**Kick-off: agricultural spraying drone**

We will build a battery-powered crop-spraying drone for contractors who treat terraced orchards and small wet fields, where tractors cannot go. We sell to them directly, about 300 a year. Their crews of two work from a pickup all day and mend things at the field's edge with hand tools. A crash must not send the whole machine back to us.

**Work**
- Payload: 10 kg of liquid
- Flow: at least 1.6 L/min, over a swath of at least 3 m
- With the nose 5 degrees down, no more than 0.1 L may stay in the tank
- 0.17 h in the air per charge, at 44.4 V and 3000 W on average
- Rotor speed in loaded hover: 2900 rpm, for noise near houses

**Size and mass**
- 15.8 kg with battery and empty tank
- Ready to fly: at most 2.6 m across the blade tips and 700 mm high
- In the pickup: at most 1000 x 1000 mm of floor, made ready without tools

**Must fit**
- The crews' present battery pack: 165 x 230 x 80 mm, 4.2 kg, 16 Ah, with a handle on one end. They swap it every flight, without tools.

**Conditions**
- Outdoors, 10 to 40 °C, in its own spray, and hosed down every evening
- Crews change spray tips by hand, so each nozzle must stand a sideways pull of 50 N
- The pilot must be able to tell nose from tail at a distance

**Cost**
- 3,500 euros a unit without battery, including tooling spread over three years. At this volume an expensive tool has to earn its place.

Processes and suppliers are open. Please come back with a layout, the sums behind it, and a plain list of what it does not meet.

## Design

**Lifting ten litres quietly**

The brief allows 25.8 kg at take-off. A metal airframe will exceed that: my piece-by-piece estimate is 17.6 kg empty, so I size for 27.6 kg, or 271 N.

Four rotors carry 68 N each. Six would survive a failed motor, but two more arms with motors and propellers add about 3.3 kg and half as much again of the dearest parts. I take four and accept that a lost rotor brings it down. So nobody may be under it: the flight controller is set to hold it inside a programmed field boundary, at no more than 5 m/s and 10 m above the take-off point, which its barometer can tell, and to stop the other rotors within 0.5 s if one fails. On terraces it therefore starts from the top one. Rotors that run down freely would push on for too long, so the speed controllers must brake them, which isn't in their specification yet: at the motors' peak of 6 N m, and with the blades' drag, a rotor's 2.3 N m s are gone in about 0.3 s, which leaves 0.2 s to notice the failure. In those 0.5 s three rotors at their full 142 N could add 12 m/s to an empty machine of 17.6 kg and carry it 6 m. From 16 m up at 17 m/s it then flies at most 43 m, 49 m in all. So people, the crew too, and houses must be 50 m outside the boundary, and where the ground lies below the take-off point, farther by as much as it lies below. That is a burden in small fields, and only trials can shorten it. Boundary, limits and stop are to be tested before release.

The speed limit sets the propeller. At a given speed thrust goes with the fourth power of diameter, so a 610 mm propeller gives only 41% of what a 762 mm one gives and would have to turn at about 4500 rpm. I choose 762 mm with 229 mm pitch.

Hover needs about 2.5 N m per rotor, an estimate to be tested. A direct-drive outrunner rated at 3.2 N m and 6 N m peak covers it without a gearbox. At 100 rpm/V it gives 0.0955 N m/A, so hover takes 26 A in the motor. At 4200 rpm thrust rises to 67.7 x (4200/2900)² = 142 N and torque to 5.2 N m. That is twice the weight in lift, for bursts only. The shaft runs in two 6900 bearings, 47 mm apart between centres.

The motors stand on a 1555 mm diagonal. Neighbours are 1100 mm apart, which leaves 338 mm between blade tips. Closer rotors would also fly, but I hang one nozzle under each motor, and the spacing sets the swath. A separate spray boom would be one more thing to fold and break. Each nozzle sits on a thin tube, about 320 mm below the blades.

**An arm that folds and still flies**

At 2317 mm across the tips the machine must fold. Folding the arms down fails: the motor pods, 53 mm in radius, would run into the legs. So the arms swing sideways round the body by 130 degrees, about a vertical pin 355 mm out. The blades pivot too and lie back along their arm. The rotor axes then stand 364 mm from the centre, and the whole fits in about 780 x 780 mm.

A pin joint alone would rattle and wear. I let two turned halves meet face to face, and a sleeve on an M48 x 2 thread draws them together. The tongue's eye has play on the pin, so the faces carry the flight load. Whether a hand-tightened sleeve keeps them shut against 142 N x 0.418 m = 59 N m isn't shown; its preload is to be worked out. Five turns by hand free the sleeve, which then slides clear. An O-ring's drag keeps it from shaking loose. Nothing latches the folded arm, so a strap holds it.

The arm tubes are 7075 with 1 mm walls, 41.3 mm across inboard of the hinge and 38.1 mm outboard. The worst section is at the outer body clamp: 142 N x 0.61 m = 87 N m over a section modulus of 1244 mm³ gives 70 MPa, against a yield of about 500. The rivet holes beside the hinge roughly triple the 53 MPa there, so their fatigue must still be calculated. Carbon tubes would save about 0.35 kg of the aluminium tubes' 0.8 kg. The cost aim decides for aluminium, which is sawn, drilled and riveted.

Each root tube lies in two split clamps, 63 mm apart, between a 2.28 mm lower plate and a 1.9 mm upper plate, both laser-cut 7075. The clamps share 87 N m as a couple of about 1.4 kN.

**Tank, battery and slosh**

The liquid must hang near the centre, or the trim shifts as it empties. The tank is a narrow keel under two wings, 280 mm wide, on four struts below the lower plate. Its floor falls to a sump by 8.5 degrees from the front and 4 degrees from the rear, so at 5 degrees nose down the front still drains by 3.5 degrees. Two waists in the keel act as baffles.

A blow mould costs too much for 300 tanks a year, so I have them rotationally moulded in HDPE. That process scatters in size and cannot form good threads. The necks are therefore turned and spin-welded on, and the pump plate has 7.5 mm holes for its M4 screws, bridged by washers.

The battery could sit on top, but then the canopy would come off at every swap. It lies in a bent tray between tank and lower plate, passes under the canopy's skirt with about 7 mm to spare, and slides out to the rear.

Four flat-fan tips at 0.45 L/min and 3 bar need 1.8 L/min. A bought diaphragm pump for 5 L/min and 4 bar does that with 0.11 N m of its rated 0.15.

**Processes for 300 machines**

The motor mount is a finned cup with screw posts and a saddle for the tube. At 1200 a year it earns a die in A380, and the fins cool the speed controller in the propeller's wash. The blades, four of each hand per machine, are moulded in glass-filled nylon. Leg sockets, struts and mount caps are slices of extrusion, so each shape costs one cheap die, a saw cut and a few holes. The canopy is thermoformed ASA, 1.5 mm thick, with a skirt that leans 3 degrees for release. The legs are two bent 19.05 mm tubes.

**Power through a moving joint**

The motors' peaks add up to about 251 A. The pack gives 320 A, and its anti-spark plug, rated 300 A, is also the only isolator. A distribution board feeds each arm through an XT90 plug and two 10 AWG cores. The plug measures 20.8 x 10 mm, so the hinge's bushes are 23.8 mm inside and a lead can be changed with its plug on. The lead lies coiled in the outer tube and pays out as the arm folds. Hoses run outside, tied under the arms and along the front legs.

**Building and mending**

The lower plate is the base. Saddles, canopy brackets and most of the electronics go on top; antennas, struts, tray, fitted-out tank and legs below. Finished arms drop into their saddles, are plugged in, and the caps and upper plate close over them. Canopy, battery and propellers come last.

**Check**

- Payload: the tank is marked to 10 L, with about 13 L to the brim; the lift rests on estimates and is to be tested.
- Mass of 15.8 kg: missed, at about 17.6 kg. Carbon tubes alone would not recover it. I know no cheap cure for the 1.8 kg: will you take 17.6 kg, for which the lift is already sized, or pay for carbon tubes and a search for the other 1.45 kg?
- Flight time: 3000 W x 0.17 h = 510 Wh from a 710 Wh pack. The full machine starts nearer 3.8 kW, so to be tested.
- 2900 rpm: to be tested.
- Flow: 1.8 L/min by the tips' rating, to be tested with the hoses' losses.
- Swath: from 1 m up the 110 degree fans reach 1.1 + 2 x 1.43 = 3.96 m in still air; to be tested in the rotors' wash.
- Residue at 5 degrees: to be tested. At 10 degrees I expect about 0.2 L to stay.
- Span and height: met, 2317 of 2600 and 604 of 700 mm.
- Transport: met, about 780 x 780 of 1000 x 1000 mm, without tools.
- Battery: size met, with 169.8 mm between the tray's lips for 165 and 7 mm above; straps and plug open by hand. Do your packs have this plug, and give 320 A?
- Weather, spray and hosing: to be tested, as is the heat in motors and speed controllers at 40 °C. Seals close the gap between plate and canopy, and the tank's leads pass sealed connectors.
- 50 N at a nozzle: 57 MPa in the stalk, against a yield of about 240; its bonds and the plastic nozzle body are to be tested.
- Field repair: met for blades and whole arms, with hand tools. An arm is slow, as it means lifting the upper plate off all four, and a bent tube takes its half of the hinge with it, as the two are bonded. Legs and tank unscrew too; how crews change a bent lower plate has yet to be settled.
- Nose and tail: red lamps in front, green behind; range to be tested.
- Work near houses and people: missed where they are within 50 m of the field boundary, or farther on falling ground, until trials shorten that.
- Cost: not costed, so open; parts and tooling must be priced before release. The aluminium tubes, sawn extrusions, moulded tank and turned necks serve it.

Two more weak spots: a full-throttle burst takes 55 to 60 A through plugs rated 40 A continuous and 90 A peak, so its longest safe duration must be found and set in the flight controller, and a hard landing with a full tank is missed for now. Still to be worked out are the sinking speed that it must stand and what this does to the legs, their sockets and the tank's struts. The model still has the aluminium tubes, at about 17.6 kg empty, and legs not checked for such a landing.

design.py (build123d, millimetres) builds the pieces and their assembly, and ends with product, the parts list, where each made piece names the folder of its shop programs. Its other words: bodies: what moves as one, the first standing still; joins: how the copies of a body hold; joints: a tree, each at 0 in the pose drawn; stops: copies that meet at the end of a range; cables: drawn only; order: each copy with the way it comes from, and how far; show: about six seconds of the product at work; carries: the load of its use; yearly: how many are made in a year; spec: the ratings, loads, sizes and flows of such a product; drives: what moves each axis; tools: tool points with their payload; balances: it walks, flies, swims or balances; tolerances: datums, sizes and fits that matter, by piece. Part 1 of 4:

FILE: design.py
"""Crop-spraying quadcopter: folding arms, a hung tank, four pressure nozzles. The nose is -y."""
import functools
import math

from build123d import *


# Layout
WHEELBASE = 1555
MOTOR_R = WHEELBASE / 2
ARM_Z = 500
ARM_ANGLES = (225, 315, 45, 135)  # rotors 1 to 4
ROTOR_HANDS = (1, -1, 1, -1)  # 1 is anticlockwise from above
PROP_ANGLES = (10, 14, 42, 21)
CLEAR = {3: 3.4, 4: 4.5, 6: 6.6}  # clearance holes
PITCH = {3: 0.5, 4: 0.7, 5: 0.8, 6: 1}
LEAD_IN = 0.5
DRAFT, SHUT_OFF = 2, 4

# Canopy: eight-sided; its outline is (half the width across flats, height)
CANOPY_OUTLINE = ((182, 458), (178, 532), (171, 539), (167, 576), (138, 598), (116, 604))
CANOPY_BLENDS = (7, 7, 28, 40, 20)
CANOPY_CORE = 112  # the corner radii have their centres on this octagon
CANOPY_WALL = 1.5
SKIRT_R, SKIRT_Z = CANOPY_OUTLINE[0]
SKIRT_LEAN = math.degrees(math.atan2(SKIRT_R - CANOPY_OUTLINE[1][0], CANOPY_OUTLINE[1][1] - SKIRT_Z))
CANOPY_SCREW_Z, CANOPY_WASHER = 494, (9, 3.2, 0.8)
SEAL_W, SEAL_T, SEAL_R, SEAL_SQUEEZE = 54.6, 3, 177.4, 0.8
RIM_SEAL_R, RIM_SEAL_T, RIM_SEAL_END = (172, 180.7), 4, 23  # sponge under the plate's edge, pressed by the skirt from arm to arm
ANTENNA_SIDE, ANTENNA_Z, ANTENNA_NOTCH = 60, 460, 18
ANTENNA_SEAT, ANTENNA_NECK, ANTENNA_L, ANTENNA_D, ANTENNA_TIP = 166, 54, 188, 14, 8
ANTENNA_LEAN, ANTENNA_SPLAY = 16, 3

# Tank: a narrow keel under two wings. It is marked to 10 L and holds 13 L to the brim
TANK_WALL = 2.5
TANK_FLOOR, TANK_DECK, TANK_SEAT = 182, 368, 404
TANK_CORNER, TANK_BILGE, TANK_EDGE, TANK_SWEEP = 30, 16, 8, 60
FILLER_Y, NOSE_R, NOSE_ANGLE = -326, 64, 7
CHIN_Y, CHIN_ANGLE = -252, 42  # the floor rises to the nose from here
TAIL_HALF, TANK_TAIL, TAIL_TOP = 36, 345, 302
WING_HALF, WING_SPAN, WING_SWEEP, WING_Z, WING_FALL = 140, (-118, 193), 25, 288, 8
SUMP_SPAN, KEEL_FALL, TAIL_FALL = (-22, 78), 8.5, 4  # the floor falls to the sump from both ends
WAIST_Y, WAIST_HALF, WAIST_MOUTH, WAIST_ROOT, WAIST_R = (-42, 104), 26, 46, 22, 10  # two waists in the keel are baffles
BEAD_Z, BEAD_H, BEAD_PROUD, BEAD_FLANK = 277, 10, 9, 25  # a bumper round the tail's end
STEP_Y, STEP_L, STEP_X, STEP_Z, STEP_R, STEP_EDGE = -186, 72, 54, 328, 12, 6  # steps in the deck's edges
TROUGH_W, TROUGH_Y, TROUGH_Z = 128, -135, 320  # a trough stiffens the deck and lets air under the battery
LEDGE_H, POCKET_D, BOLT_WAY, BOLT_FLARE = 25, 42, 13, 4  # the bolts go through moulded sleeves, up from pockets under the wings
LEVELS, LEVEL_Y, LEVEL_TICK = (232, 265, 290, 308, 331), -262, (16, 2, 0.5)  # a tick for every 2 L; that for 10 L is twice as long
FILLER_D, FILLER_H, FILLER_PITCH, FILLER_LIP = 104, 36, 4, 6  # a coarse thread, three turns to open
SUMP_Y, SUMP_D, SUMP_H, SUMP_PITCH = 16, 40, 20, 2
NECK_WALL, NECK_FLANGE, NECK_LIP, NECK_PLAY = 6, 3, 2, 0.15
FILLER_BORE, SUMP_BORE = (d - 2 * (NECK_WALL - NECK_LIP) for d in (FILLER_D, SUMP_D))  # the tank's openings
FILLER_RELIEF, SUMP_RELIEF = 6, 4.15
CAP_D, CAP_H, CAP_WALL, CAP_GRIP, CAP_SEAT = 124, 39, 3, 21, 2.5
CAP_RIBS, CAP_RIB, CAP_SPIGOT = 24, (3, 1.5), (44, 3.6)  # ribs for a wet glove, and the spigot that the gasket is stretched over
SPONGE_T, SPONGE_SQUEEZE, SPONGE_STRETCH = 3, 1, 2  # the filler's gasket
GASKET_T, GASKET_SQUEEZE, GASKET_SEAT, GASKET_LEDGE = 2, 0.4, 1.2, 1.5
INSERT_D, INSERT_L, INSERT_SPARE = 5, 8, 1.5  # the pump plate's M4 brass inserts, drawn without their knurl at the hole size that their maker asks for
INSERT_HOLE, TANK_WASHER = 7.5, (12, 4.3, 1.6)  # wide holes take up the moulding's scatter; a washer spans each on both sides, and the upper one bears on the insert
FLOAT_AT, FLOAT_D = (0, 57), 16

# Landing gear
LEG_D, LEG_WALL = 19.05, 1.2
SKID_X, SKID_Z, LOOP_TILT = 268, 12, 15.5
LOOP_H, LOOP_HALF, LEG_LEAN, LOOP_END = 436, 348, 24, 62  # in the plane of a loop
FOOT_BEND, HIP_BEND = 90, 50
RING_Y, RING_L, RING_BORE = 180, 22, 17.6
TEE_UP = 160  # the braces meet the legs this far up a loop
BRACE_CRANK, BRACE_END, BRACE_BEND, BRACE_GAP = 22, 70, 60, 11
TEE_L, TEE_BRANCH, TEE_WALL, TEE_GAP = 58, 34, 3, 0.4
TEE_SCREW, TEE_WEB = 17.5, 3.5
CROSS_HOLE, PEG_D, PEG_L, PEG_OUT = 4.1, 3.8, 2, 24  # pegs in a tee's seats enter the leg and the brace
SOCKET_Y, SOCKET_L, SOCKET_MITRE = 88, 48, 45
SOCKET_BORE, SOCKET_WALL, SOCKET_WEB, SOCKET_W, SOCKET_FLANGE = 19.3, 2.3, 4, 28, 5.5
SOCKET_SCREWS = (17, 24)  # pitch across and along

# Propeller, 30 x 9 inch. A blade's rows: distance from its pivot, leading edge, trailing edge, thickness, share of the full pitch
PROP_D, PROP_PITCH, PIVOT_R, BLADE_Z = 762, 229, 35, 578
BLADE_L = PROP_D / 2 - PIVOT_R
BLADE_ROWS = ((4, 12, -12, 7, 0), (15, 13, -13, 7, 0), (32, 15, -19, 6.5, 0.3), (52, 19, -33, 5.5, 0.75), (75, 21, -42, 4.8, 1), (105, 21, -42, 4.4, 1),
              (145, 20, -38, 4, 1), (190, 18, -33, 3.6, 1), (235, 16, -28, 3.1, 1), (280, 13, -23, 2.6, 1), (315, 10, -19, 2.2, 1), (335, 6, -17, 1.9, 1),
              (BLADE_L, 0, -15, 1.6, 1))
BLADE_CAMBER, BLADE_EDGE = 0.06, 0.9
ROOT_D, ROOT_T = 28, 8
CORE_SPAN, CORE_ROWS, CORE_W, CORE_SKIN = (9, 68), (7.4, 2, -3.4), 1.7, 3.6  # narrow slots along the pull core the neck
ROOT_GROOVE = (9.5, 1.6, 3.2)  # radius, width, and the web between the root's two grooves
PIVOT_D, PIVOT_L, PIVOT_WASHER = 6, 16, (10, 5.3, 1)  # the shoulder ends inside the hub, so the lock nut sets the blade's friction
PIVOT_BUSH = (10, 6.1, 7.8)  # it spreads the pull of 1 kN in hover and 2.2 kN at full speed into the root
BLADE_FOLD = (115, 117)  # back and forward, until the neck meets the hub
HUB_R, HUB_BLOCK, HUB_T, HUB_PLATE_T, WASHER_T = 19, 17, 5.5, 3.04, 0.5
HUB_SCREW_R = 12.5

# Body: two plates with two split clamps for each arm; a gap stays between cap and saddle, so that they pinch the tube
PLATE_T, UPPER_T, LOWER_R, UPPER_R, WINDOW_R = 2.28, 1.9, 177, 172, 80
CLAMP_AT, CLAMP_W, CLAMP_H, CLAMP_T, CLAMP_GAP, CLAMP_SCREW = (100, 163), 62, 24, 10, 0.4, 26
PLATE_TOP = ARM_Z - CLAMP_H
PLATE_UNDER = PLATE_TOP - PLATE_T
BRACKET_T, BRACKET_R = 3.42, 3.5
BRACKET_W, BRACKET_FOOT, BRACKET_SCREW, BRACKET_PITCH, BRACKET_OVER = 22, 22, 16, 12, 8
PANEL_AT, PANEL_D, PANEL_FLANGE, PANEL_TAIL, PANEL_PLUG = (104, -24), 10, 3, 15, 37  # sealed M8 connectors, IEC 61076-2-104, for the leads to the tank
COAX_AT, COAX_D, GROMMET_D = (118, 52), 1.8, 12  # along and beside a front arm
INLET_AT, INLET_SIZE, INLET_SCREW, INLET_H, INLET_GRIP = (46, 148), (42, 20), 27, 11, 24  # the battery's panel socket

# Electronics
BOARD_R, BOARD_T, BOARD_SCREW, STANDOFF_L = 68, 2, (57, 21), 10
BOARD_TOP = PLATE_TOP + STANDOFF_L + BOARD_T
OUTLET_ANGLES = (180, 270)  # XT60 sockets: pump, power module
XT60_L, XT60_W, XT60_H, XT60_IN, XT60_GRIP = 17, 15.6, 8.2, 7, 9
XT60_PIN = (BOARD_R - 16.35, 3.6)
XT90_L, XT90_W, XT90_H, XT90_IN, XT90_GRIP = 27.1, 20.8, 10, 12, 10  # an XT90 pair for each arm
XT90_MOUTH = BOARD_R + 6  # the socket overhangs the board's edge, so that its pins clear the flight controller
XT90_PIN, XT90_HOLE = (XT90_MOUTH - 24.6, 5.45), 3.8
THROTTLE, THROTTLE_PLUG, THROTTLE_SIDE = (7.8, 6, 5.8), (3, 4.5, 4.4), 15  # a latching JST ZE pair beside each XT90
FEED_AT, FEED_D, FEED_LEAD, SIGNAL_AT = (9, 55), 7, 10, (40, 0)  # battery leads and throttle header on the board
CONTROLLER, PAD_T = (52, 72, 18), 3
MODULE, MODULE_AT = (34, 46, 13), (18, -128)  # receiver and power module
GNSS_AT, GNSS_H = (0, -112), 52  # its compass stands far from the battery leads

# Battery, tray and hangers
BATTERY, BATTERY_EDGE, CUSHION, CUSHION_X = (165, 230, 80), 5, (14, 190, 2), 72
HANDLE, HANDLE_BAR, HANDLE_Z = (110, 36, 12), 8, 6  # on the pack's rear face
TRAY_T, TRAY_R, TRAY_HALF, TRAY_END = 1.21, 1.5, 85.5, 117.5  # to the middle of the lips
LIP_H, LIP_HALF, STOP_HALF, STOP_H = 26, 70, 64, 42  # the tray is open to the rear, so the pack slides straight out under the skirt
STOP_SLOT, STOP_SLOTS = (26, 6), [(x, z) for x in (-40, 40) for z in (13, 29)]
STRAP_Y, STRAP_W, STRAP_T, STRAP_Z, TAIL_STRAP_Z = 42, 20, 1.2, 17, 28
HANGER_X, HANGER_Y, HANGER_W = 103, 92, 22
HANGER_HUB, HANGER_RIB, HANGER_THREAD = 10, 2.2, 16  # the struts are cross-shaped, as stiff sideways as lengthways
HANGER_H = PLATE_UNDER - TANK_DECK - TRAY_T
LEDGE_SLEEVE, LEDGE_WASHER = (10, 6.4, LEDGE_H), (30, 6.4, 1.5)  # the sleeve takes the bolt's preload; the tank sits on the washer

# Pump and plumbing
PUMP_PLATE_T = 6.35  # it lies on washers against the keel's sloping floor
PUMP_INSERTS = [(x, y) for x in (-44, 44) for y in (-216, -144)]
PUMP_AT, PUMP_DROP, PUMP_FEET, FOOT_X, FOOT_T, FOOT_WASHER = (0, -192), 31, (34, 56), -11, 4, (7, 3.2, 0.5)
PUMP_PORT = 22  # the inlet's place along the shaft
METER_AT, METER_FEET = (22, -100), 46
MAIN_TEE, SIDE_TEE = (90, -130), 122
FITTING_D, FITTING_L, FITTING_SCREW, FITTING_BOSS = 15, 23, 11.5, 8  # push-in tee for 8 mm hose
HOSE_D, SUCTION_D = 8, 12
HOSE_DROP = ARM_Z - PLATE_UNDER + FITTING_D / 2  # under the arm's axis, where the hose leaves the canopy
PORT_D, PORT_PITCH = 13.16, 1.337  # G1/4
STRAINER_D, STRAINER_H, STRAINER_T = 20, 48, 0.6  # its mesh rises through the neck into the sump
OUTLET_STACK = 2 * (GASKET_T - GASKET_SQUEEZE) + STRAINER_T
OUTLET_D, OUTLET_WALL, OUTLET_BOSS = 45.4, 3, 5
OUTLET_H = OUTLET_STACK + SUMP_H - NECK_FLANGE  # the cap's rim stops on the neck's flange
ELBOW_H, ELBOW_REACH = 17.5, 30

ROOT_TUBE_D, TUBE_D, TUBE_WALL, ROOT_START = 41.275, 38.1, 1, 93
HINGE_R, FOLD = 360, 130
# The fold under its sleeve; x runs from the faces that meet
HINGE_D, HINGE_BORE, PIN_D, PIN_L, PIN_Y, KNUCKLE_R = 45, 27, 5, 20, 16.5, 5
HINGE_BORE_Y, HINGE_MOUTH = -2.5, 1  # the lead's bore lies off the axis, clear of the knuckle
PIN_SEAT, PIN_FLOOR, PIN_SPOT, PIN_SPOT_Z = 5.03, -10.5, 6.35, 10.2  # the pin slips in and is bonded, so that the knuckles carry no hoop stress
SLOT_W, TONGUE_W, EYE_D, EYE_BACK = 12, 11.9, 5.1, 0.3  # the eye has play, so the sleeve can draw the faces together
BUSH_L, BUSH_BORE, BUSH_MOUTH = 10, 23.8, 1  # the bore passes an XT90 plug
DRAG_RING, DRAG_X, DRAG_ROOT, DRAG_SLOT = (42.5, 1.5), 9.5, 42.7, 2  # an O-ring's drag keeps the sleeve from shaking loose
LOCK_D, LOCK_PITCH, LOCK_TRAVEL = 48, 2, 48  # M48 x 2
FORK_BODY, FORK_RELIEF, RELIEF_D, FORK_L, FORK_WEB = 18, 4.15, 42.6, 32, 14
TONGUE_L, TONGUE_WEB = 13, BUSH_L
SPIGOT_L, SPIGOT_WALL, BOND = 32, 1.9, 0.05
RIVET_D, RIVET_HOLE = 3.2, 3.3
SLEEVE_D, SLEEVE_NOSE, SLEEVE_LIP, SLEEVE_THREAD, SLEEVE_PLAY = 53.4, 5, 40.8, 11, 0.15
SLEEVE_CORE, SLEEVE_RAMP = LOCK_D - 1.08 * LOCK_PITCH, 1.5
FLUTES, FLUTE_D, FLUTE_DEPTH, FLUTE_L = 14, 9.525, 1.4, 27
LEAD_D, THROTTLE_LEAD = 10, 2.5  # two 10 AWG silicone cores and a 26 AWG throttle pair in a braided sleeve
ROOT_BUNG_AT = ROOT_START + 30  # the lead has room to rise from its plug to the tube's axis
COIL_START, COIL_R, COIL_PITCH, COIL_TURNS = 95, 12, 95, 2  # the lead lies coiled in the outer tube, and pays out as the arm folds
TIE_AT = (280, 505, 610)  # ties that hold the hose under an arm
FOLD_STRAP_X, FOLD_STRAP_TURNS = 72, 4  # stowed on the outer tube, just beyond the sleeve's travel

# Motor pod; heights are from the arm's axis
POD_R, MOUNT_BOTTOM, MOUNT_TOP, MOUNT_WALL, MOUNT_SPLIT = 53, -23, 5, 2, 0.5
SADDLE_END, TUBE_END, SADDLE_HALF, SADDLE_WALL, SADDLE_FLANGE = 113, 58, 30, 2.4, 5
SADDLE_SCREWS, MOUNT_CAP_WALL, MOUNT_CAP_FLANGE = (36, 51), 2.4, 4
SADDLE_MID = -(SADDLE_END + TUBE_END) / 2
THROAT_D, BUNG_T, BUNG_SQUEEZE = 32, 6, 1
POST_R, POST_D, POST_ANGLES, POST_BORE, POST_SEAT = 45, 11, (60, 120, 240, 300), 6.6, 0.5
BOSS_D, BOSS_TOP = 7, -15
ESC, ESC_X, ESC_EAR = (62, 40, 13), 5, 26
LAND_H, LAND_R = 0.5, 14  # a bare milled land; the speed controller lies flat on it, in heat paste
FINS, FIN_STEP, FIN_H, FIN_T, FIN_END = 11, 22.5, 5, 2.2, 47  # under the land, in the propeller's wash
BASE_T, PILOT_D, PILOT_H, BASE_RING, BASE_RING_TOP = 2, 79.6, 1.5, 6.4, 10.5
TOWER_D, TOWER_FOOT, TOWER_BORE, TOWER_TOP, STATOR_SEAT = 26, 30, 20, 58, 13
BEARING, BEARING_SEAT, JOURNAL_D = (10, 22, 6), 21.99, 9.99  # 6900 with C3 clearance: the outer rings are pressed in, the shaft slides through the inner ones
WAVE_WASHER, WAVE_H = (16, 10.2, 0.2), 0.8  # 1.2 high when free; it preloads both bearings and takes up the tower's growth
SHIM = (16, 10.06, 0.5)  # DIN 988, between wave washer and bell; its thickness is chosen for each motor, so that the washer stands at its working height
BELL_FLOOR = TOWER_TOP + WAVE_H + SHIM[2]
PHASE_R, PHASE_ANGLES, PHASE_D, PHASE_LEAD, BREATHER_D = 30, (160, 130, 100), 6, 3.5, 8  # a grommet for each 14 AWG phase lead
PHASE_PLUG, PHASE_PLUG_AT, PHASE_PITCH = (21, 12, 8), (24, -7), 6.5  # their plug lies on the speed controller
STATOR_D, STATOR_Z, STATOR_H, SLOTS, POLES, AIR_GAP = 98, 15, 16, 36, 42, 0.5
RING_Z, RING_TOP, RING_WALL = 8, 39, 1.3
BELL_TOP = BLADE_Z - ARM_Z - ROOT_T / 2 - WASHER_T - HUB_T
BELL_PILOT = POD_R - RING_WALL - 0.03
BELL_OUTSIDE = ((19, BELL_TOP), (20, BELL_TOP - 1), (20, 57), (24, 50), (27, 49), (45, 47), (POD_R, 41))
BELL_INSIDE = ((50, RING_TOP - 3), (50, 40.5), (44, 45.2), (20, 47.8), (15.5, 53), (15.5, BELL_FLOOR))
VENTS, VENT_R, VENT_L, VENT_W = 12, 40, 15, 8
SHAFT_SEAT, SHAFT_PRESS, SHAFT_HEAD, SHAFT_HEAD_H, SHAFT_END = 12, 0.03, 15, 3, 1.5
CLIP_GROOVE, CLIP_SLOT, CLIP_T = 9.6, 1.1, 1  # DIN 471, 10 mm
LAMP_X, LAMP_L, LAMP_W, LAMP_SCREW, LAMP_WIRE, LAMP_WIRE_D = -34, 61, 18, 25, 6, 7
LENS_L, LENS_H, LENS_WALL, LAMP_BOARD_T = 42, 11, 1.8, 1.6
LAMP_GASKET_T, LAMP_SQUEEZE, LAMP_WINDOW = 1, 0.2, (11.6, 36, 4)  # a gasket lies on each side of the board
LAMP_BOARD_Z = LAMP_GASKET_T - LAMP_SQUEEZE
LENS_Z = 2 * LAMP_BOARD_Z + LAMP_BOARD_T
DRAIN_AT, DRAIN_D, KERB_D, KERB_H = (43, 8.5), 4, 11, 2.5  # water leaves by the drain, and a kerb keeps it from the lamp's lead

# Nozzle stalk, from the arm's axis
STALK_D, STALK_WALL, STALK_END = 15.875, 1, -160
FLANGE_D, FLANGE_T, FLANGE_H, FLANGE_NECK, FLANGE_BORE, FLANGE_FLOOR, FLANGE_SCREW_R = 36, 3.5, 22, 19, 16, 4, 13.5
NOZZLE_TOP, NOZZLE_H, NOZZLE_WALL, NOZZLE_THREAD, NOZZLE_PITCH, NOZZLE_GRIP = -199, 39, 3, 32, 1.5, 15
NOZZLE_RIBS, NOZZLE_D, NOZZLE_BORE, NOZZLE_NOSE, TIP_D = 10, 39, 30, 25, 12
NOZZLE_INLET, VALVE_Z = (-20, -156), -185
TIP_ORIFICE = 0.7  # it meters the spray


def tan(degrees):
    return math.tan(math.radians(degrees))


def sin(degrees):
    return math.sin(math.radians(degrees))


def cos(degrees):
    return math.cos(math.radians(degrees))


def polar(radius, degrees):
    return radius * cos(degrees), radius * sin(degrees)


UP = (Align.CENTER, Align.CENTER, Align.MIN)
DOWN = (Align.CENTER, Align.CENTER, Align.MAX)


def outline(points, radii=()):
    """A face through the points; radii are (index of a corner, radius)."""
    with BuildSketch(mode=Mode.PRIVATE) as sketch:
        with BuildLine():
            Polyline(*points, close=True)
        make_face()
        for index, radius in radii:
            fillet(sketch.vertices().sort_by_distance((*points[index], 0))[0], radius)
    return sketch.sketch


@functools.cache
def canopy_form(inset):
    """The canopy as a solid, inset under its outer skin. The arms leave along its x and y."""
    side = 2 * CANOPY_CORE * tan(22.5)
    top = CANOPY_OUTLINE[-1][1]
    points = [(SKIRT_R + 10 * tan(SKIRT_LEAN), SKIRT_Z - 10), *CANOPY_OUTLINE[1:], (0, top), (0, SKIRT_Z - 10)]
    skin = outline(points, enumerate(CANOPY_BLENDS, 1))
    with BuildPart() as sector:
        with BuildSketch(Plane.XZ.offset(-side / 2)) as section:
            add(skin)
            if inset:
                offset(amount=-inset)
            with Locations((CANOPY_CORE, SKIRT_Z)):
                Rectangle(SKIRT_R, top, align=Align.MIN, mode=Mode.INTERSECT)
        extrude(amount=side, dir=(0, -1, 0))
        revolve(section.sketch.face(), Axis((CANOPY_CORE, side / 2, 0), (0, 0, 1)), 45)
    with BuildPart() as form:
        with BuildSketch(Plane.XY.offset(SKIRT_Z)):
            RegularPolygon(CANOPY_CORE, 8, major_radius=False, rotation=22.5)
        extrude(amount=top - inset - SKIRT_Z)
        with PolarLocations(0, 8):
            add(sector.part)
    return form.part


def sharp_edges(solid, below=math.inf):
    normals = {}
    for face in solid.faces():
        for edge in face.edges():
            normals.setdefault(edge, []).append(face.normal_at(edge @ 0.5))
    return [edge for edge, sides in normals.items() if sides[0].get_angle(sides[-1]) > 5 and edge.center().Z < below]


def tank_outlines(high):
    """The keel from above and from the side, and the wings from above and from the front."""
    apex = FILLER_Y - NOSE_R / sin(NOSE_ANGLE)
    widest = (CHIN_Y - apex) * tan(NOSE_ANGLE)

    def flank(y):
        return widest + (TAIL_HALF - widest) * (y - CHIN_Y) / (TANK_TAIL - CHIN_Y), y

    waists = [p for y in WAIST_Y for p in (flank(y - WAIST_MOUTH / 2), (WAIST_HALF, y - WAIST_ROOT / 2), (WAIST_HALF, y + WAIST_ROOT / 2), flank(y + WAIST_MOUTH / 2))]
    half, radii = [flank(CHIN_Y), *waists, flank(TANK_TAIL)], [200, *[TANK_BILGE + 2, WAIST_R, WAIST_R, TANK_BILGE + 2] * 2, TANK_CORNER]
    chin, end, back = TANK_FLOOR + (SUMP_SPAN[0] - CHIN_Y) * tan(KEEL_FALL), SUMP_SPAN[1] + 300, WING_SPAN[1] - 50
    wide, rise = 2 * WING_HALF, WING_HALF * tan(WING_FALL)
    return (outline([(0, apex), *half, *((-x, y) for x, y in half[::-1])], enumerate([NOSE_R, *radii, *radii[::-1]])),
            outline([(CHIN_Y - 200, chin + 200 * tan(CHIN_ANGLE)), (CHIN_Y, chin), *((y, TANK_FLOOR) for y in SUMP_SPAN), (end, TANK_FLOOR + 300 * tan(TAIL_FALL)),
                     (end, TAIL_TOP), (back, TAIL_TOP), (back, high), (CHIN_Y - 200, high)], [*enumerate([TANK_SWEEP] * 3, 1), (6, TANK_EDGE)]),
            outline([(0, WING_SPAN[0] - WING_HALF * tan(WING_SWEEP)), *((WING_HALF, y) for y in WING_SPAN), *((-WING_HALF, y) for y in WING_SPAN[::-1])], enumerate([TANK_CORNER] * 5)),
            outline([(0, WING_Z - rise), (wide, WING_Z + rise), (wide, high), (-wide, high), (-wide, WING_Z + rise)], [(0, TANK_SWEEP)]))


@functools.cache
def tank_form(inset):
    """The tank as a solid, inset under its outer skin."""
    deck, seat, ledge, high = TANK_DECK - inset, TANK_SEAT - inset, TANK_DECK - LEDGE_H + inset, 500
    keel_plan, keel_side, wing_plan, wing_front = (offset(view, -inset, mode=Mode.PRIVATE) if inset else view for view in tank_outlines(high))
    slope = 60  # the filler's tower falls to the deck
    brow = NOSE_R + 12 - inset * tan(slope / 2)
    foot = brow + (seat - deck) / tan(slope)
    tower = outline([(0, seat), (brow, seat), (foot, deck), (700, deck), (700, 0), (0, 0)], [(1, 14 - inset), (2, 14 + inset)])
    with BuildPart() as recesses:
        with Locations([(s * (STEP_X + 50), STEP_Y, STEP_Z - inset) for s in (1, -1)]):
            Box(100 + 2 * inset, STEP_L + 2 * inset, 120, align=UP)
        with Locations((0, TROUGH_Y + 300, TROUGH_Z - inset)):
            Box(TROUGH_W + 2 * inset, 600 + 2 * inset, 120, align=UP)
        fillet(recesses.edges(), STEP_R + inset)
    with BuildPart() as pocket:
        r, way = POCKET_D / 2 + inset, BOLT_WAY / 2 + inset
        revolve(Plane.XZ * outline([(0, seat), (way, seat), (way, ledge), (r, ledge), (r + 90 * tan(1.5), ledge - 90), (0, ledge - 90)], [(2, BOLT_FLARE - inset), (3, 3 + inset)]))
    with BuildPart() as bead:
        crest, flank, half = TAIL_HALF + BEAD_PROUD + 2 - inset, 18 - inset, BEAD_H / 2 - inset * tan(45 - BEAD_FLANK / 2)
        back = half + flank * tan(BEAD_FLANK)
        revolve(Plane.YZ * outline([(0, -back), (crest - flank, -back), (crest, -half), (crest, half), (crest - flank, back), (0, back)], enumerate([STEP_EDGE - inset] * 2, 2)))
    with BuildPart() as wings:
        extrude(wing_plan, high + 1, dir=(0, 0, 1))
        extrude(Plane.XZ * wing_front, 300, both=True, mode=Mode.INTERSECT)
        fillet(sharp_edges(wings.part, seat), TANK_BILGE - inset)
    with BuildPart() as form:
        extrude(keel_plan, high + 1, dir=(0, 0, 1))
        extrude(Plane.YZ * keel_side, 200, both=True, mode=Mode.INTERSECT)
        fillet(sharp_edges(form.part, high - 10), TANK_BILGE - inset)
        add(wings.part)
        fillet(sharp_edges(form.part, high - 10), TANK_EDGE + inset)
        revolve(Plane((0, FILLER_Y, 0), (0, -1, 0), (-1, 0, 0)) * tower, Axis((0, FILLER_Y, 0), (0, 0, 1)), mode=Mode.INTERSECT)
        fillet(sharp_edges(form.part), TANK_EDGE - inset)
        add(recesses.part, mode=Mode.SUBTRACT)
        with Locations(HANGER_HOLES):
            add(pocket.part, mode=Mode.SUBTRACT)
        fillet(sharp_edges(form.part), STEP_EDGE - inset)
        add(Pos(0, TANK_TAIL - TAIL_HALF, BEAD_Z) * bead.part)
    return form.part


def blade_point(row, share, skin, hand):
    """A point of a row's aerofoil, share of the chord behind the leading edge: on the upper (1) or lower (-1) skin, or the mean line (0)."""
    x, lead, trail, thick, pitched = row
    y = lead + share * (trail - lead)
    mean = pitched * (y * PROP_PITCH / (2 * math.pi * (x + PIVOT_R)) + 4 * BLADE_CAMBER * (lead - trail) * share * (1 - share))
    half = 1.3 * (thick - BLADE_EDGE / 3) * math.sqrt(share) * (1 - share) + share * BLADE_EDGE / 2 if skin else 0
    return Vector(x, hand * y, mean + skin * half)


def blade(hand):
    # The two blades of a rotor are paired within 0.1 g, and each bell and propeller is balanced to G6.3
    shares = [(1 - cos(k * 22.5)) / 2 for k in range(9)]
    with BuildPart() as part:
        sections = []
        for row in BLADE_ROWS:
            points = [blade_point(row, s, 1, hand) for s in shares[:0:-1]] + [blade_point(row, s, -1, hand) for s in shares]
            steps = [*(-math.sqrt(s) for s in shares[:0:-1]), *(math.sqrt(s) for s in shares)]
            sections.append(Face(Wire([Edge.make_spline(points, parameters=steps), Edge.make_line(points[-1], points[0])])))
        aerofoil = loft(sections)
        with BuildSketch(Plane.XY.offset(2), mode=Mode.PRIVATE) as slots:
            with Locations([(sum(CORE_SPAN) / 2, hand * y) for y in CORE_ROWS]):
                SlotOverall(CORE_SPAN[1] - CORE_SPAN[0], CORE_W)
        pockets = extrude(slots.sketch, -10, taper=-1, mode=Mode.PRIVATE)
        add(pockets & Pos(0, 0, -CORE_SKIN) * aerofoil, mode=Mode.SUBTRACT)
        rim, face = ROOT_D / 2 - ROOT_T / 2 * tan(DRAFT), ROOT_T / 2
        revolve(Plane.YZ * outline([(0, -face), (rim, -face), (ROOT_D / 2, 0), (rim, face), (0, face)]))
        r, half, web = ROOT_GROOVE[0], ROOT_GROOVE[1] / 2, ROOT_GROOVE[2] / 2
        for s in (1, -1):
            groove = [(r - half - 0.1, s * face), (r - half, s * web), (r + half, s * web), (r + half + 0.1, s * face)]
            revolve(Plane.YZ * outline(groove, [(1, 0.6), (2, 0.6)]), mode=Mode.SUBTRACT)
        Cylinder(PIVOT_BUSH[0] / 2, ROOT_T, mode=Mode.SUBTRACT)
    return part.part


def make_blade_ccw():
    return blade(1)


def make_blade_cw():
    return blade(-1)


def make_blade_bush():
    return ring(PIVOT_BUSH[0] - BOND, *PIVOT_BUSH[1:])


# A leg loop lies in its xy plane with the skid along x; a brace likewise, between the axes of two legs
HIP_X = LOOP_HALF - LOOP_H * tan(LEG_LEAN)
LOOP_CORNERS = [(LOOP_END, LOOP_H), (HIP_X, LOOP_H), (LOOP_HALF, 0), (-LOOP_HALF, 0), (-HIP_X, LOOP_H), (-LOOP_END, LOOP_H)]
LOOP_BENDS = (HIP_BEND, FOOT_BEND, FOOT_BEND, HIP_BEND)
LOOP_PLANE = Plane((SKID_X, 0, SKID_Z), (0, 1, 0), (cos(LOOP_TILT), 0, sin(LOOP_TILT)))
HIP = LOOP_PLANE.from_local_coords((0, LOOP_H))
TEE_AT = LOOP_PLANE.from_local_coords((LOOP_HALF - TEE_UP * tan(LEG_LEAN), TEE_UP))
LEG_WAY = (LOOP_PLANE.from_local_coords((HIP_X, LOOP_H)) - TEE_AT).normalized()
# The braces droop so far that their cranked ends stand square to the legs
BRACE_DROOP = math.degrees(math.acos(LEG_WAY.X / tan(BRACE_CRANK) / math.hypot(LEG_WAY.Y, LEG_WAY.Z)) - math.atan2(LEG_WAY.Z, LEG_WAY.Y))
BRACE_PLANE = Plane((0, TEE_AT.Y, TEE_AT.Z), (1, 0, 0), (0, sin(BRACE_DROOP), cos(BRACE_DROOP)))
BRACE_WAY = BRACE_PLANE.y_dir * sin(BRACE_CRANK) - BRACE_PLANE.x_dir * cos(BRACE_CRANK)
TEE_WAY = BRACE_WAY.cross(LEG_WAY)
BRACE_CORNERS = [(s * (TEE_AT.X - d * cos(BRACE_CRANK)), d * sin(BRACE_CRANK)) for s, d in ((1, BRACE_GAP), (1, BRACE_END), (-1, BRACE_END), (-1, BRACE_GAP))]


def bent_tube(corners, bends):
    with BuildPart(mode=Mode.PRIVATE) as part:
        with BuildLine() as path:
            Polyline(*corners)
            for corner, radius in zip(corners[1:], bends):
                fillet(path.vertices().sort_by_distance((*corner, 0))[0], radius)
        with BuildSketch(Plane(corners[0], (0, 0, 1), Vector(corners[1]) - Vector(corners[0]))):
            Circle(LEG_D / 2)
            Circle(LEG_D / 2 - LEG_WALL, mode=Mode.SUBTRACT)
        sweep(path=path.wire())
    return part.part


def rod(start, end, d):
    way = Vector(end) - Vector(start)
    return Solid.make_cylinder(d / 2, way.length, Plane(start, z_dir=way))


def upright(points, d, z0=-600, z1=600):
    """A rod along z at each point."""
    return [rod((x, y, z0), (x, y, z1), d) for x, y in points]


def grid(across, along, x=0, y=0):
    return [(x + i * across / 2, y + j * along / 2) for i in (-1, 1) for j in (-1, 1)]


def turned_by(points, degrees):
    return [(x * cos(degrees) - y * sin(degrees), x * sin(degrees) + y * cos(degrees)) for x, y in points]


def both_ways(points):
    """The points and their mirror images across x and y."""
    return [(i * x, j * y) for i in (1, -1) for j in (1, -1) for x, y in points]


def mirrored(v, i, j):
    return Vector(i * v.X, j * v.Y, v.Z)


def octagon(half, corner):
    with BuildSketch(mode=Mode.PRIVATE) as sketch:
        RegularPolygon(half, 8, major_radius=False, rotation=22.5)
        fillet(sketch.vertices(), corner)
    return sketch.sketch


def bent_section(corners, t, r):
    """The section of bent sheet whose middle runs through the corners."""
    with BuildSketch(mode=Mode.PRIVATE) as sketch:
        with BuildLine():
            FilletPolyline(*corners, radius=r + t / 2)
        trace(line_width=t)
    return sketch.sketch


def ring(outside, bore, height):
    with BuildPart() as part:
        Cylinder(outside / 2, height, align=UP)
        Cylinder(bore / 2, height, align=UP, mode=Mode.SUBTRACT)
    return part.part


# Hole patterns that two pieces share
CLAMP_HOLES = [p for a in ARM_ANGLES for p in turned_by([(r, s * CLAMP_SCREW) for r in CLAMP_AT for s in (1, -1)], a)]
KEY_HOLES = [polar(CLAMP_AT[0], a) for a in ARM_ANGLES]  # screws whose tips key the root tubes at their inner ends, where nothing bends them
CANOPY_SEAT = SKIRT_R - CANOPY_WALL / cos(SKIRT_LEAN) - (PLATE_TOP - SKIRT_Z) * tan(SKIRT_LEAN)
BRACKET_HOLES = [(-BRACKET_SCREW, s * BRACKET_PITCH / 2) for s in (1, -1)]
CANOPY_BRACKET_HOLES = [p for a in (0, 90, 180, 270) for p in turned_by([(CANOPY_SEAT + x, y) for x, y in BRACKET_HOLES], a)]
ANTENNA_ARMS = ((ARM_ANGLES[0], 1), (ARM_ANGLES[1], -1))  # the front arms, and the side toward the nose
ANTENNA_BRACKET_HOLES = [p for a, s in ANTENNA_ARMS for p in turned_by([(ANTENNA_SEAT + x, s * ANTENNA_SIDE + y) for x, y in BRACKET_HOLES], a)]
COAX_HOLES = [turned_by([(COAX_AT[0], s * COAX_AT[1])], a)[0] for a, s in ANTENNA_ARMS]
HANGER_HOLES = both_ways([(HANGER_X, HANGER_Y)])
SOCKET_H = PLATE_UNDER - HIP.Z
SOCKET_TAPS = grid(*SOCKET_SCREWS, y=-round((SOCKET_H - SOCKET_FLANGE / 2) * tan(SOCKET_MITRE)))
SOCKET_HOLES = both_ways([(HIP.X + x, SOCKET_Y + y) for x, y in SOCKET_TAPS])
BOARD_HOLES = both_ways([BOARD_SCREW])
INLET_HOLES = [(INLET_AT[0] + s * INLET_SCREW, INLET_AT[1]) for s in (1, -1)]
PANEL_HOLES = [(s * PANEL_AT[0], PANEL_AT[1]) for s in (1, -1)]
SIDE_TEE_HOLES = [(s * (SIDE_TEE + FITTING_SCREW), -s * FITTING_SCREW) for s in (1, -1)]
MAIN_TEE_HOLE = (MAIN_TEE[0] - FITTING_SCREW, MAIN_TEE[1] - FITTING_SCREW)
PUMP_HOLES = grid(*PUMP_FEET, PUMP_AT[0] + FOOT_X, PUMP_AT[1]) + [(METER_AT[0] + s * METER_FEET / 2, METER_AT[1]) for s in (1, -1)]
SADDLE_HOLES = grid(*SADDLE_SCREWS, x=SADDLE_MID)
POST_HOLES = [polar(POST_R, a) for a in POST_ANGLES]
FLANGE_HOLES = [polar(FLANGE_SCREW_R, a) for a in (0, 120, 240)]
ESC_HOLES = [(0, ESC_EAR), (0, -ESC_EAR)]
LENS_HOLES = [(0, LAMP_SCREW), (0, -LAMP_SCREW)]
LAMP_HOLES = [(LAMP_X, y) for _, y in LENS_HOLES]
PHASE_HOLES = [polar(PHASE_R, a) for a in PHASE_ANGLES]
HUB_HOLES = [polar(HUB_SCREW_R, a) for a in (45, 135, 225, 315)]
PIVOTS = [(PIVOT_R, 0), (-PIVOT_R, 0)]


# ---- Body

def make_lower_plate():
    with BuildPart() as part:
        with BuildSketch():
            add(octagon(LOWER_R, LOWER_R - CANOPY_CORE))
            with PolarLocations(LOWER_R, 4, 45):  # the arm seals stand on these tabs
                RectangleRounded(2 * (SEAL_R + SEAL_T - LOWER_R), SEAL_W - 3, 1)
            for d, holes in ((CLEAR[3], KEY_HOLES + CANOPY_BRACKET_HOLES + ANTENNA_BRACKET_HOLES + BOARD_HOLES + INLET_HOLES + SIDE_TEE_HOLES),
                             (CLEAR[4], CLAMP_HOLES + SOCKET_HOLES), (CLEAR[6], HANGER_HOLES), (GROMMET_D, COAX_HOLES), (PANEL_D + 0.2, PANEL_HOLES)):
                with Locations(holes):
                    Circle(d / 2, mode=Mode.SUBTRACT)
            with Locations(INLET_AT):
                RectangleRounded(INLET_SIZE[0] + 0.6, INLET_SIZE[1] + 0.6, 1.5, mode=Mode.SUBTRACT)
        extrude(amount=PLATE_T)
    return part.part


def make_upper_plate():
    with BuildPart() as part:
        with BuildSketch():
            add(octagon(UPPER_R, UPPER_R - CANOPY_CORE))
            add(octagon(WINDOW_R, 20), mode=Mode.SUBTRACT)  # a hand reaches the plugs through here
            for angle in (0, 90, 180):
                add(outline(turned_by([(98, -26), (154, -62), (154, 62), (98, 26)], angle), enumerate([10] * 4)), mode=Mode.SUBTRACT)
            with Locations(CLAMP_HOLES):
                Circle(CLEAR[4] / 2, mode=Mode.SUBTRACT)
        extrude(amount=UPPER_T)
    return part.part


def clamp_outline():
    with BuildSketch(mode=Mode.PRIVATE) as sketch:
        with Locations((0, (CLAMP_H + CLAMP_GAP) / 2)):
            RectangleRounded(CLAMP_W, CLAMP_H - CLAMP_GAP, 1)
        Circle(ROOT_TUBE_D / 2, mode=Mode.SUBTRACT)
        fillet(sketch.vertices().group_by(Axis.Y)[0].sort_by_distance((0, 0, 0))[:2], LEAD_IN)
    return sketch.sketch


def arm_clamp(holes):
    with BuildPart() as part:
        extrude(clamp_outline(), CLAMP_T / 2, both=True)
        add([rod((x, 0, 0), (x, CLAMP_H, 0), d) for x, d in holes], mode=Mode.SUBTRACT)
    return part.part


def make_arm_saddle():
    return arm_clamp([(CLAMP_SCREW, 4), (0, 3), (-CLAMP_SCREW, 4)])  # all tapped through


def make_arm_cap():
    return arm_clamp([(CLAMP_SCREW, CLEAR[4]), (-CLAMP_SCREW, CLEAR[4])])


CANOPY_BRACKET = (SKIRT_LEAN, CANOPY_SCREW_Z - PLATE_TOP, 3)  # lean of the upright, how far up it the hole is, the hole
ANTENNA_BRACKET = (0, PLATE_UNDER - ANTENNA_Z, 6.6)


def bracket_face(lean, up):
    """A bracket's outer face at its hole; the bracket's origin is its heel."""
    return Plane((-up * sin(lean), 0, up * cos(lean)), (0, 1, 0), (cos(lean), 0, sin(lean)))


def bracket_corners(lean, up):
    tip = bracket_face(lean, up + BRACKET_OVER).from_local_coords((0, 0, -BRACKET_T / 2))
    return [(-BRACKET_FOOT, BRACKET_T / 2), (-BRACKET_T / 2 * tan(45 + lean / 2), BRACKET_T / 2), (tip.X, tip.Z)]


def bracket(lean, up, hole):
    face = bracket_face(lean, up)
    with BuildPart() as part:
        extrude(Plane.XZ * bent_section(bracket_corners(lean, up), BRACKET_T, BRACKET_R), BRACKET_W / 2, both=True)
        add(upright(BRACKET_HOLES, 3), mode=Mode.SUBTRACT)
        add(rod(face.origin + face.z_dir, face.origin - (BRACKET_T + 1) * face.z_dir, hole), mode=Mode.SUBTRACT)
    return part.part


def make_canopy_bracket():
    return bracket(*CANOPY_BRACKET)


def make_antenna_bracket():
    return bracket(*ANTENNA_BRACKET)


CANOPY_TURN = ARM_ANGLES[0]
CANOPY_SCREW = Pos(CANOPY_SEAT, 0, PLATE_TOP) * bracket_face(*CANOPY_BRACKET[:2]).location * Pos(0, 0, CANOPY_WALL)
# Notches in the skirt: direction, offset to the side, height of the arc's centre, width
NOTCHES = [(a - CANOPY_TURN, 0, ARM_Z, SEAL_W - 2 * SEAL_SQUEEZE) for a in ARM_ANGLES] + [(a - CANOPY_TURN, s * ANTENNA_SIDE, ANTENNA_Z, ANTENNA_NOTCH) for a, s in ANTENNA_ARMS]


def make_canopy():
    outer, inner = canopy_form(0), canopy_form(CANOPY_WALL)
    with BuildPart() as part:
        add(outer)
        add(inner, mode=Mode.SUBTRACT)
        for angle, side, z, width in NOTCHES:
            with BuildSketch(Plane.YZ.rotated((0, 0, angle))):
                with Locations((side, z - 50)):
                    SlotCenterToCenter(100, width, rotation=90)
            extrude(amount=SKIRT_R + 5, mode=Mode.SUBTRACT)
        add([Rot(0, 0, a - CANOPY_TURN) * CANOPY_SCREW * rod((0, 0, -4), (0, 0, 2), CLEAR[4]) for a in (0, 90, 180, 270)], mode=Mode.SUBTRACT)
    return part.part


def make_arm_seal():
    with BuildPart() as part:
        with BuildSketch():
            Circle(SEAL_W / 2)
            split(bisect_by=Plane.ZX)
            Rectangle(SEAL_W, CLAMP_H + SEAL_SQUEEZE / 2, align=(Align.CENTER, Align.MAX))
            Circle(ROOT_TUBE_D / 2 - SEAL_SQUEEZE, mode=Mode.SUBTRACT)
        extrude(amount=SEAL_T)
    return part.part


def make_rim_seal():
    # Closed-cell EPDM sponge; it lies about the x axis, between two arms
    inner, outer = RIM_SEAL_R
    start = RIM_SEAL_END / sin(45)
    with BuildPart() as part:
        with BuildSketch():
            add(octagon(outer, outer - CANOPY_CORE))
            add(octagon(inner, inner - CANOPY_CORE), mode=Mode.SUBTRACT)
            add(outline([(start, 0), (start + outer, -outer), (start + outer, outer)]), mode=Mode.INTERSECT)
        extrude(amount=RIM_SEAL_T)
    return part.part


def make_distribution_board():
    with BuildPart() as part:
        extrude(octagon(BOARD_R, 4), BOARD_T)
        add(upright(BOARD_HOLES, 3.2) + upright([(s * FEED_AT[0], FEED_AT[1]) for s in (1, -1)], FEED_D), mode=Mode.SUBTRACT)
        with BuildSketch():
            with Locations([Rot(0, 0, a) * Pos(XT60_PIN[0], 0) for a in OUTLET_ANGLES]):
                with Locations((0, XT60_PIN[1]), (0, -XT60_PIN[1])):
                    Circle(1.35)
                with Locations((3.65, 0)):
                    SlotOverall(2, 1, rotation=90)
            with Locations([p for a in ARM_ANGLES for p in turned_by([(XT90_PIN[0], s * XT90_PIN[1]) for s in (1, -1)], a)]):
                Circle(XT90_HOLE / 2)
        extrude(amount=BOARD_T, mode=Mode.SUBTRACT)
    return part.part


def make_damping_pad():
    with BuildPart() as part:
        with BuildSketch():
            RectangleRounded(CONTROLLER[0] - 6, CONTROLLER[1] - 10, 4)
        extrude(amount=PAD_T)
    return part.part


# ---- Landing gear

def socket_section():
    with BuildSketch(mode=Mode.PRIVATE) as sketch:
        Circle(SOCKET_BORE / 2 + SOCKET_WALL + 1.3)
        Rectangle(SOCKET_BORE + 2 * SOCKET_WALL, 40, mode=Mode.INTERSECT)  # flats for the cross bolt
        Rectangle(SOCKET_WEB, SOCKET_H, align=(Align.CENTER, Align.MIN))
        with Locations((0, SOCKET_H - SOCKET_FLANGE / 2)):
            RectangleRounded(SOCKET_W, SOCKET_FLANGE, 1)
        fillet(sketch.vertices().filter_by(lambda v: abs(abs(v.X) - SOCKET_WEB / 2) < 0.01 and v.Y < SOCKET_H - 1), 3)
        Circle(SOCKET_BORE / 2, mode=Mode.SUBTRACT)
    return sketch.sketch


def make_leg_socket():
    with BuildPart() as part:
        extrude(Plane.XZ * socket_section(), 100, both=True)
        for s in (1, -1):
            split(bisect_by=Plane((0, s * SOCKET_L / 2, 0), z_dir=(0, -s * cos(SOCKET_MITRE), -s * sin(SOCKET_MITRE))))
        add(upright(SOCKET_TAPS, 4, SOCKET_H - SOCKET_FLANGE - 1), mode=Mode.SUBTRACT)
        add(rod((-20, 0, 0), (20, 0, 0), CROSS_HOLE), mode=Mode.SUBTRACT)
    return part.part


def peg_axes(plane, at):
    """Where the pegs of two tees cross a bent tube that lies in the plane: (centre, direction)."""
    centre, way = plane.to_local_coords(at), plane.to_local_coords(plane.origin + TEE_WAY)
    return [(mirrored(centre, s, 1), mirrored(way, s, 1)) for s in (1, -1)]


LOOP_HOLES = [(Vector(s * SOCKET_Y, LOOP_H), Vector(0, -sin(LOOP_TILT), cos(LOOP_TILT))) for s in (1, -1)] + peg_axes(LOOP_PLANE, TEE_AT)
BRACE_HOLES = peg_axes(BRACE_PLANE, TEE_AT + BRACE_WAY * PEG_OUT)


def drilled_tube(corners, bends, holes):
    with BuildPart() as part:
        add(bent_tube(corners, bends))
        add([rod(at - LEG_D * way, at + LEG_D * way, CROSS_HOLE) for at, way in holes], mode=Mode.SUBTRACT)
    return part.part


def make_leg_loop():
    return drilled_tube(LOOP_CORNERS, LOOP_BENDS, LOOP_HOLES)


def make_cross_brace():
    return drilled_tube(BRACE_CORNERS, (BRACE_BEND, BRACE_BEND), BRACE_HOLES)


def tee_form():
    """A tee half before its seats are cut: the leg runs along x, the brace along y."""
    r, half = LEG_D / 2 + TEE_WALL, TEE_L / 2
    web = outline([(half - 2, 0), (half - 2, 17), (9, TEE_BRANCH - 1), (-9, TEE_BRANCH - 1), (2 - half, 17), (2 - half, 0)], [(1, 6), (4, 6)])
    with BuildPart() as part:
        add([rod((-half - 1, 0, 0), (half + 1, 0, 0), 2 * r), rod((0, 0, 0), (0, TEE_BRANCH + 1, 0), 2 * r - 0.6)])
        extrude(Plane.XY.offset(TEE_GAP / 2) * web, TEE_WEB, dir=(0, 0, 1), taper=DRAFT)
        with BuildSketch(Plane.XY.offset(TEE_GAP / 2)):
            Rectangle(TEE_L, 2 * TEE_BRANCH)
        extrude(amount=r + 1, taper=SHUT_OFF, mode=Mode.INTERSECT)
    return part.part


TEE_HOLES = [(TEE_SCREW, TEE_SCREW), (-TEE_SCREW, TEE_SCREW)]

def make_tee_half():
    with BuildPart() as part:
        add(tee_form())
        add([rod((-TEE_L, 0, 0), (TEE_L, 0, 0), LEG_D + 0.04), rod((0, 0, 0), (0, TEE_L, 0), LEG_D - 0.04)], mode=Mode.SUBTRACT)
        with Locations([(0, y, LEG_D / 2 - PEG_L) for y in (0, PEG_OUT)]):
            Cone(PEG_D / 2, PEG_D / 2 + (PEG_L + 1) * tan(DRAFT), PEG_L + 1, align=UP)
        add(upright(TEE_HOLES, CLEAR[3]), mode=Mode.SUBTRACT)
    return part.part


def make_skid_ring():
    return ring(2 * SKID_Z, RING_BORE, RING_L)


# ---- Tank

KEEL = Pos(0, SUMP_SPAN[0], TANK_FLOOR) * Rot(-KEEL_FALL, 0, 0) * Pos(0, -SUMP_SPAN[0], 0)  # the floor ahead of the sump


def insert_seats():
    """Where each insert's mouth lies, with z out of the tank."""
    return [KEEL * Pos(*p, 0) * Rot(180, 0, 0) for p in PUMP_INSERTS]


def tank_marks():
    """The inserts' pockets, and the level ticks on the left of the nose."""
    length, width, depth = LEVEL_TICK
    with BuildPart(mode=Mode.PRIVATE) as part:
        with Locations(insert_seats()):
            Cylinder(INSERT_D / 2, INSERT_L + INSERT_SPARE, align=DOWN)
        for z in LEVELS:
            with Locations(Pos(0, FILLER_Y) * Rot(0, 0, NOSE_ANGLE) * Pos(-NOSE_R, LEVEL_Y - FILLER_Y, z)):
                Box(2 * depth, length * (2 if z == LEVELS[-1] else 1), width, align=(Align.CENTER, Align.MAX, Align.CENTER))
    return part.part


def make_tank():
    outer, inner, marks = tank_form(0), tank_form(TANK_WALL), tank_marks()
    with BuildPart() as boss:
        r, end = INSERT_D / 2 + TANK_WALL - 0.1, -INSERT_L - INSERT_SPARE - TANK_WALL
        revolve(Plane.XZ * outline([(0, -1), (r + 3, -1), (r + 3, -TANK_WALL), (r, -TANK_WALL), (r, end), (0, end)], [(3, 2), (4, 3)]))
    with BuildPart() as part:
        add(outer)
        add(inner, mode=Mode.SUBTRACT)
        with Locations(insert_seats()):
            add(boss.part)
        add(marks, mode=Mode.SUBTRACT)
        add(upright([FLOAT_AT], FLOAT_D, z1=TANK_FLOOR + 5) + upright([(0, SUMP_Y)], SUMP_BORE, z1=TANK_FLOOR + 5), mode=Mode.SUBTRACT)
        add(upright([(0, FILLER_Y)], FILLER_BORE, TANK_SEAT - 5), mode=Mode.SUBTRACT)
    return part.part


# A neck's diameter, height, depth of thread, relief behind the thread and plain lip before it
FILLER_NECK = (FILLER_D, FILLER_H, 0.7 * FILLER_PITCH, FILLER_RELIEF, FILLER_LIP)
OUTLET_NECK = (SUMP_D, SUMP_H, 0.75 * SUMP_PITCH, SUMP_RELIEF, LEAD_IN)


def neck_outside(d, height, depth, relief, lip):
    """A neck's skin from its mouth to its flange: lip, thread, relief, flange."""
    r, root = d / 2, d / 2 - depth
    return [(root, height), (root, height - lip), (r, height - lip - LEAD_IN), (r, NECK_FLANGE + relief), (root, NECK_FLANGE + relief), (root, NECK_FLANGE),
            (r + NECK_FLANGE, NECK_FLANGE), (r + NECK_FLANGE, 0)]


def neck(d, height, *sizes):
    """A spin-weld fitting: its pilot centres it in the tank's opening while its flange melts on."""
    bore = d / 2 - NECK_WALL
    pilot = bore + NECK_LIP - NECK_PLAY
    with BuildPart() as part:
        revolve(Plane.XZ * outline([*neck_outside(d, height, *sizes), (pilot, 0), (pilot, -TANK_WALL), (bore, -TANK_WALL), (bore, height)]))
    return part.part


def make_filler_neck():
    return neck(*FILLER_NECK)


def make_outlet_neck():
    return neck(*OUTLET_NECK)


def make_filler_cap():
    # Its origin is the face that presses the gasket; the thread is in the inner collar
    (rib_w, rib_h), spigot, drop = CAP_RIB, CAP_SPIGOT[0] / 2, -CAP_SPIGOT[1]
    r, bore, seat, low, lean = CAP_D / 2 - rib_h, FILLER_D / 2, FILLER_D / 2 - 0.6 * FILLER_PITCH, CAP_WALL - CAP_H, CAP_H * tan(1)
    section = outline([(3, 0), (spigot - 1.7, 0), (spigot - 1.5, drop), (spigot - 0.1, drop), (spigot, 0),
                       (seat, 0), (seat, -CAP_SEAT), (bore, -CAP_SEAT), (bore, -CAP_GRIP), (bore + 2.7, -CAP_GRIP), (bore + 2.9, 0),
                       (r - lean - 2.6, 0), (r - 2.4, low), (r, low), (r - lean, CAP_WALL), (3, CAP_WALL)], [(1, 0.8), (10, 0.8), (11, 0.8), (14, 3.5)])
    with BuildPart() as rib:
        with BuildSketch(Plane.XY.offset(low)):
            with Locations((CAP_D / 2 - rib_w / 2 - 0.3, 0)):
                SlotCenterToCenter(0.6, rib_w)
        extrude(amount=CAP_H - 6, taper=1)
    with BuildPart() as part:
        revolve(Plane.XZ * section)
        with PolarLocations(0, CAP_RIBS):
            add(rib.part)
    return part.part


def make_filler_gasket():
    # Closed-cell EPDM sponge
    return ring(FILLER_D - 1.3 * FILLER_PITCH, CAP_SPIGOT[0] - SPONGE_STRETCH, SPONGE_T)


def make_outlet_cap():
    # Its origin is its floor; the strainer's flange lies on that between two gaskets
    bore, seat, r, low = SUMP_D / 2, SUMP_D / 2 - GASKET_LEDGE, OUTLET_D / 2, -OUTLET_WALL - OUTLET_BOSS
    section = outline([(PORT_D / 2, 0), (seat, 0), (seat, GASKET_SEAT), (bore, GASKET_SEAT), (bore, OUTLET_H), (r, OUTLET_H), (r - 0.4, -OUTLET_WALL),
                       (9.7, -OUTLET_WALL), (9.5, low), (PORT_D / 2, low)], [(6, 2.5), (7, 1)])
    with BuildPart() as part:
        revolve(Plane.XZ * section)
    return part.part


def make_outlet_gasket():
    return ring(SUMP_D - 2 * GASKET_LEDGE - 0.4, SUMP_D - 13, GASKET_T)


def hanger_section():
    with BuildSketch(mode=Mode.PRIVATE) as sketch:
        Circle(HANGER_HUB / 2)
        for angle in (0, 90):
            SlotOverall(HANGER_W, HANGER_RIB, rotation=angle)
        fillet(sketch.vertices().sort_by_distance((0, 0, 0))[:8], 1)
    return sketch.sketch


def make_tank_hanger():
    core, deep = (6 - PITCH[6]) / 2, HANGER_THREAD + 3
    with BuildPart() as tapped:
        revolve(Plane.XZ * outline([(0, 0), (3, 0), (3, HANGER_THREAD), (core, HANGER_THREAD), (core, deep), (0, deep + core * tan(31))]))
    with BuildPart() as part:
        extrude(hanger_section(), HANGER_H)
        with Locations(Pos(0, 0, 0), Pos(0, 0, HANGER_H) * Rot(180, 0, 0)):
            add(tapped.part, mode=Mode.SUBTRACT)
    return part.part


TRAY_BEND = TRAY_R + TRAY_T / 2
# The tray's lips: direction, distance from the middle, half the length, height
TRAY_LIPS = ((0, TRAY_HALF, LIP_HALF, LIP_H), (180, TRAY_HALF, LIP_HALF, LIP_H), (270, TRAY_END, STOP_HALF, STOP_H))


def tray_floor():
    """The flat of the tray up to where its bends begin."""
    with BuildSketch(mode=Mode.PRIVATE) as sketch:
        Rectangle(2 * TRAY_HALF - 10, 2 * HANGER_Y)
        with Locations((0, HANGER_Y), (0, -HANGER_Y)):
            SlotCenterToCenter(2 * HANGER_X, LEDGE_WASHER[0] + 4)
        Rectangle(2 * (TRAY_HALF - TRAY_BEND), 2 * LIP_HALF)
        Rectangle(2 * STOP_HALF, TRAY_END - TRAY_BEND, align=(Align.CENTER, Align.MAX))
        for s in (1, -1):
            with Locations([(s * 38, 22 * k) for k in range(-3, 4)]):
                SlotOverall(64, 11, rotation=s * 25, mode=Mode.SUBTRACT)
        with Locations(HANGER_HOLES):
            Circle(CLEAR[6] / 2, mode=Mode.SUBTRACT)
    return sketch.sketch


def make_battery_tray():
    with BuildPart() as part:
        extrude(tray_floor(), TRAY_T)
        for angle, out, half, high in TRAY_LIPS:
            section = bent_section([(out - 4, TRAY_T / 2), (out, TRAY_T / 2), (out, high)], TRAY_T, TRAY_R)
            extrude(Plane.XZ.rotated((0, 0, angle)) * section, half, both=True)
        with BuildSketch(Plane.YZ):
            with Locations((STRAP_Y, STRAP_Z), (-STRAP_Y, STRAP_Z)):
                SlotCenterToCenter(STRAP_W, 4)
        extrude(amount=TRAY_HALF + 2, both=True, mode=Mode.SUBTRACT)
        with BuildSketch(Plane.XZ.offset(TRAY_END)):
            with Locations(STOP_SLOTS):
                SlotOverall(*STOP_SLOT)
        extrude(amount=TRAY_T, both=True, mode=Mode.SUBTRACT)
    return part.part


def make_battery_cushion():
    with BuildPart() as part:
        with BuildSketch():
            RectangleRounded(*CUSHION[:2], 3)
        extrude(amount=CUSHION[2])
    return part.part


def pump_plate_outline():
    with BuildSketch(mode=Mode.PRIVATE) as sketch:
        add(outline([(-52, -226), (50, -226), (87, -139), (49, -94), (-4, -94), (-52, -139)], enumerate([8] * 6)))
        for window in ([(-43, -207), (48, -207), (63, -172), (-43, -172)], [(-38, -156), (35, -156), (35, -108), (0, -108)]):
            add(outline(window, enumerate([6] * 4)), mode=Mode.SUBTRACT)
        with Locations(PUMP_INSERTS):
            Circle(INSERT_HOLE / 2, mode=Mode.SUBTRACT)
    return sketch.sketch


def make_pump_plate():
    with BuildPart() as part:
        extrude(pump_plate_outline(), PUMP_PLATE_T, dir=(0, 0, 1))
        add(upright([*PUMP_HOLES, MAIN_TEE_HOLE], 3), mode=Mode.SUBTRACT)
    return part.part


# ---- Arms; their pieces lie along x

ROOT_TUBE_L = HINGE_R - FORK_L - ROOT_START
OUTER_TUBE_L = MOTOR_R - TUBE_END - HINGE_R - TONGUE_L
ROOT_TUBE_RIVETS = (ROOT_TUBE_L - SPIGOT_L / 2,)
ROOT_TUBE_KEYS = (CLAMP_AT[0] - ROOT_START,)
OUTER_TUBE_RIVETS = (SPIGOT_L / 2, OUTER_TUBE_L + TUBE_END + SADDLE_MID)
PIN_AT = (-KNUCKLE_R, PIN_Y)
FLAT_Y = PIN_Y + KNUCKLE_R
EYE_AT = (EYE_BACK - KNUCKLE_R, PIN_Y)
BEVEL_Y = PIN_Y - KNUCKLE_R * tan((FOLD - 90) / 2)  # where the bevels that clear the fork's cheeks leave the tongue's end face
HINGE_GRIP = TUBE_WALL + BOND + SPIGOT_WALL
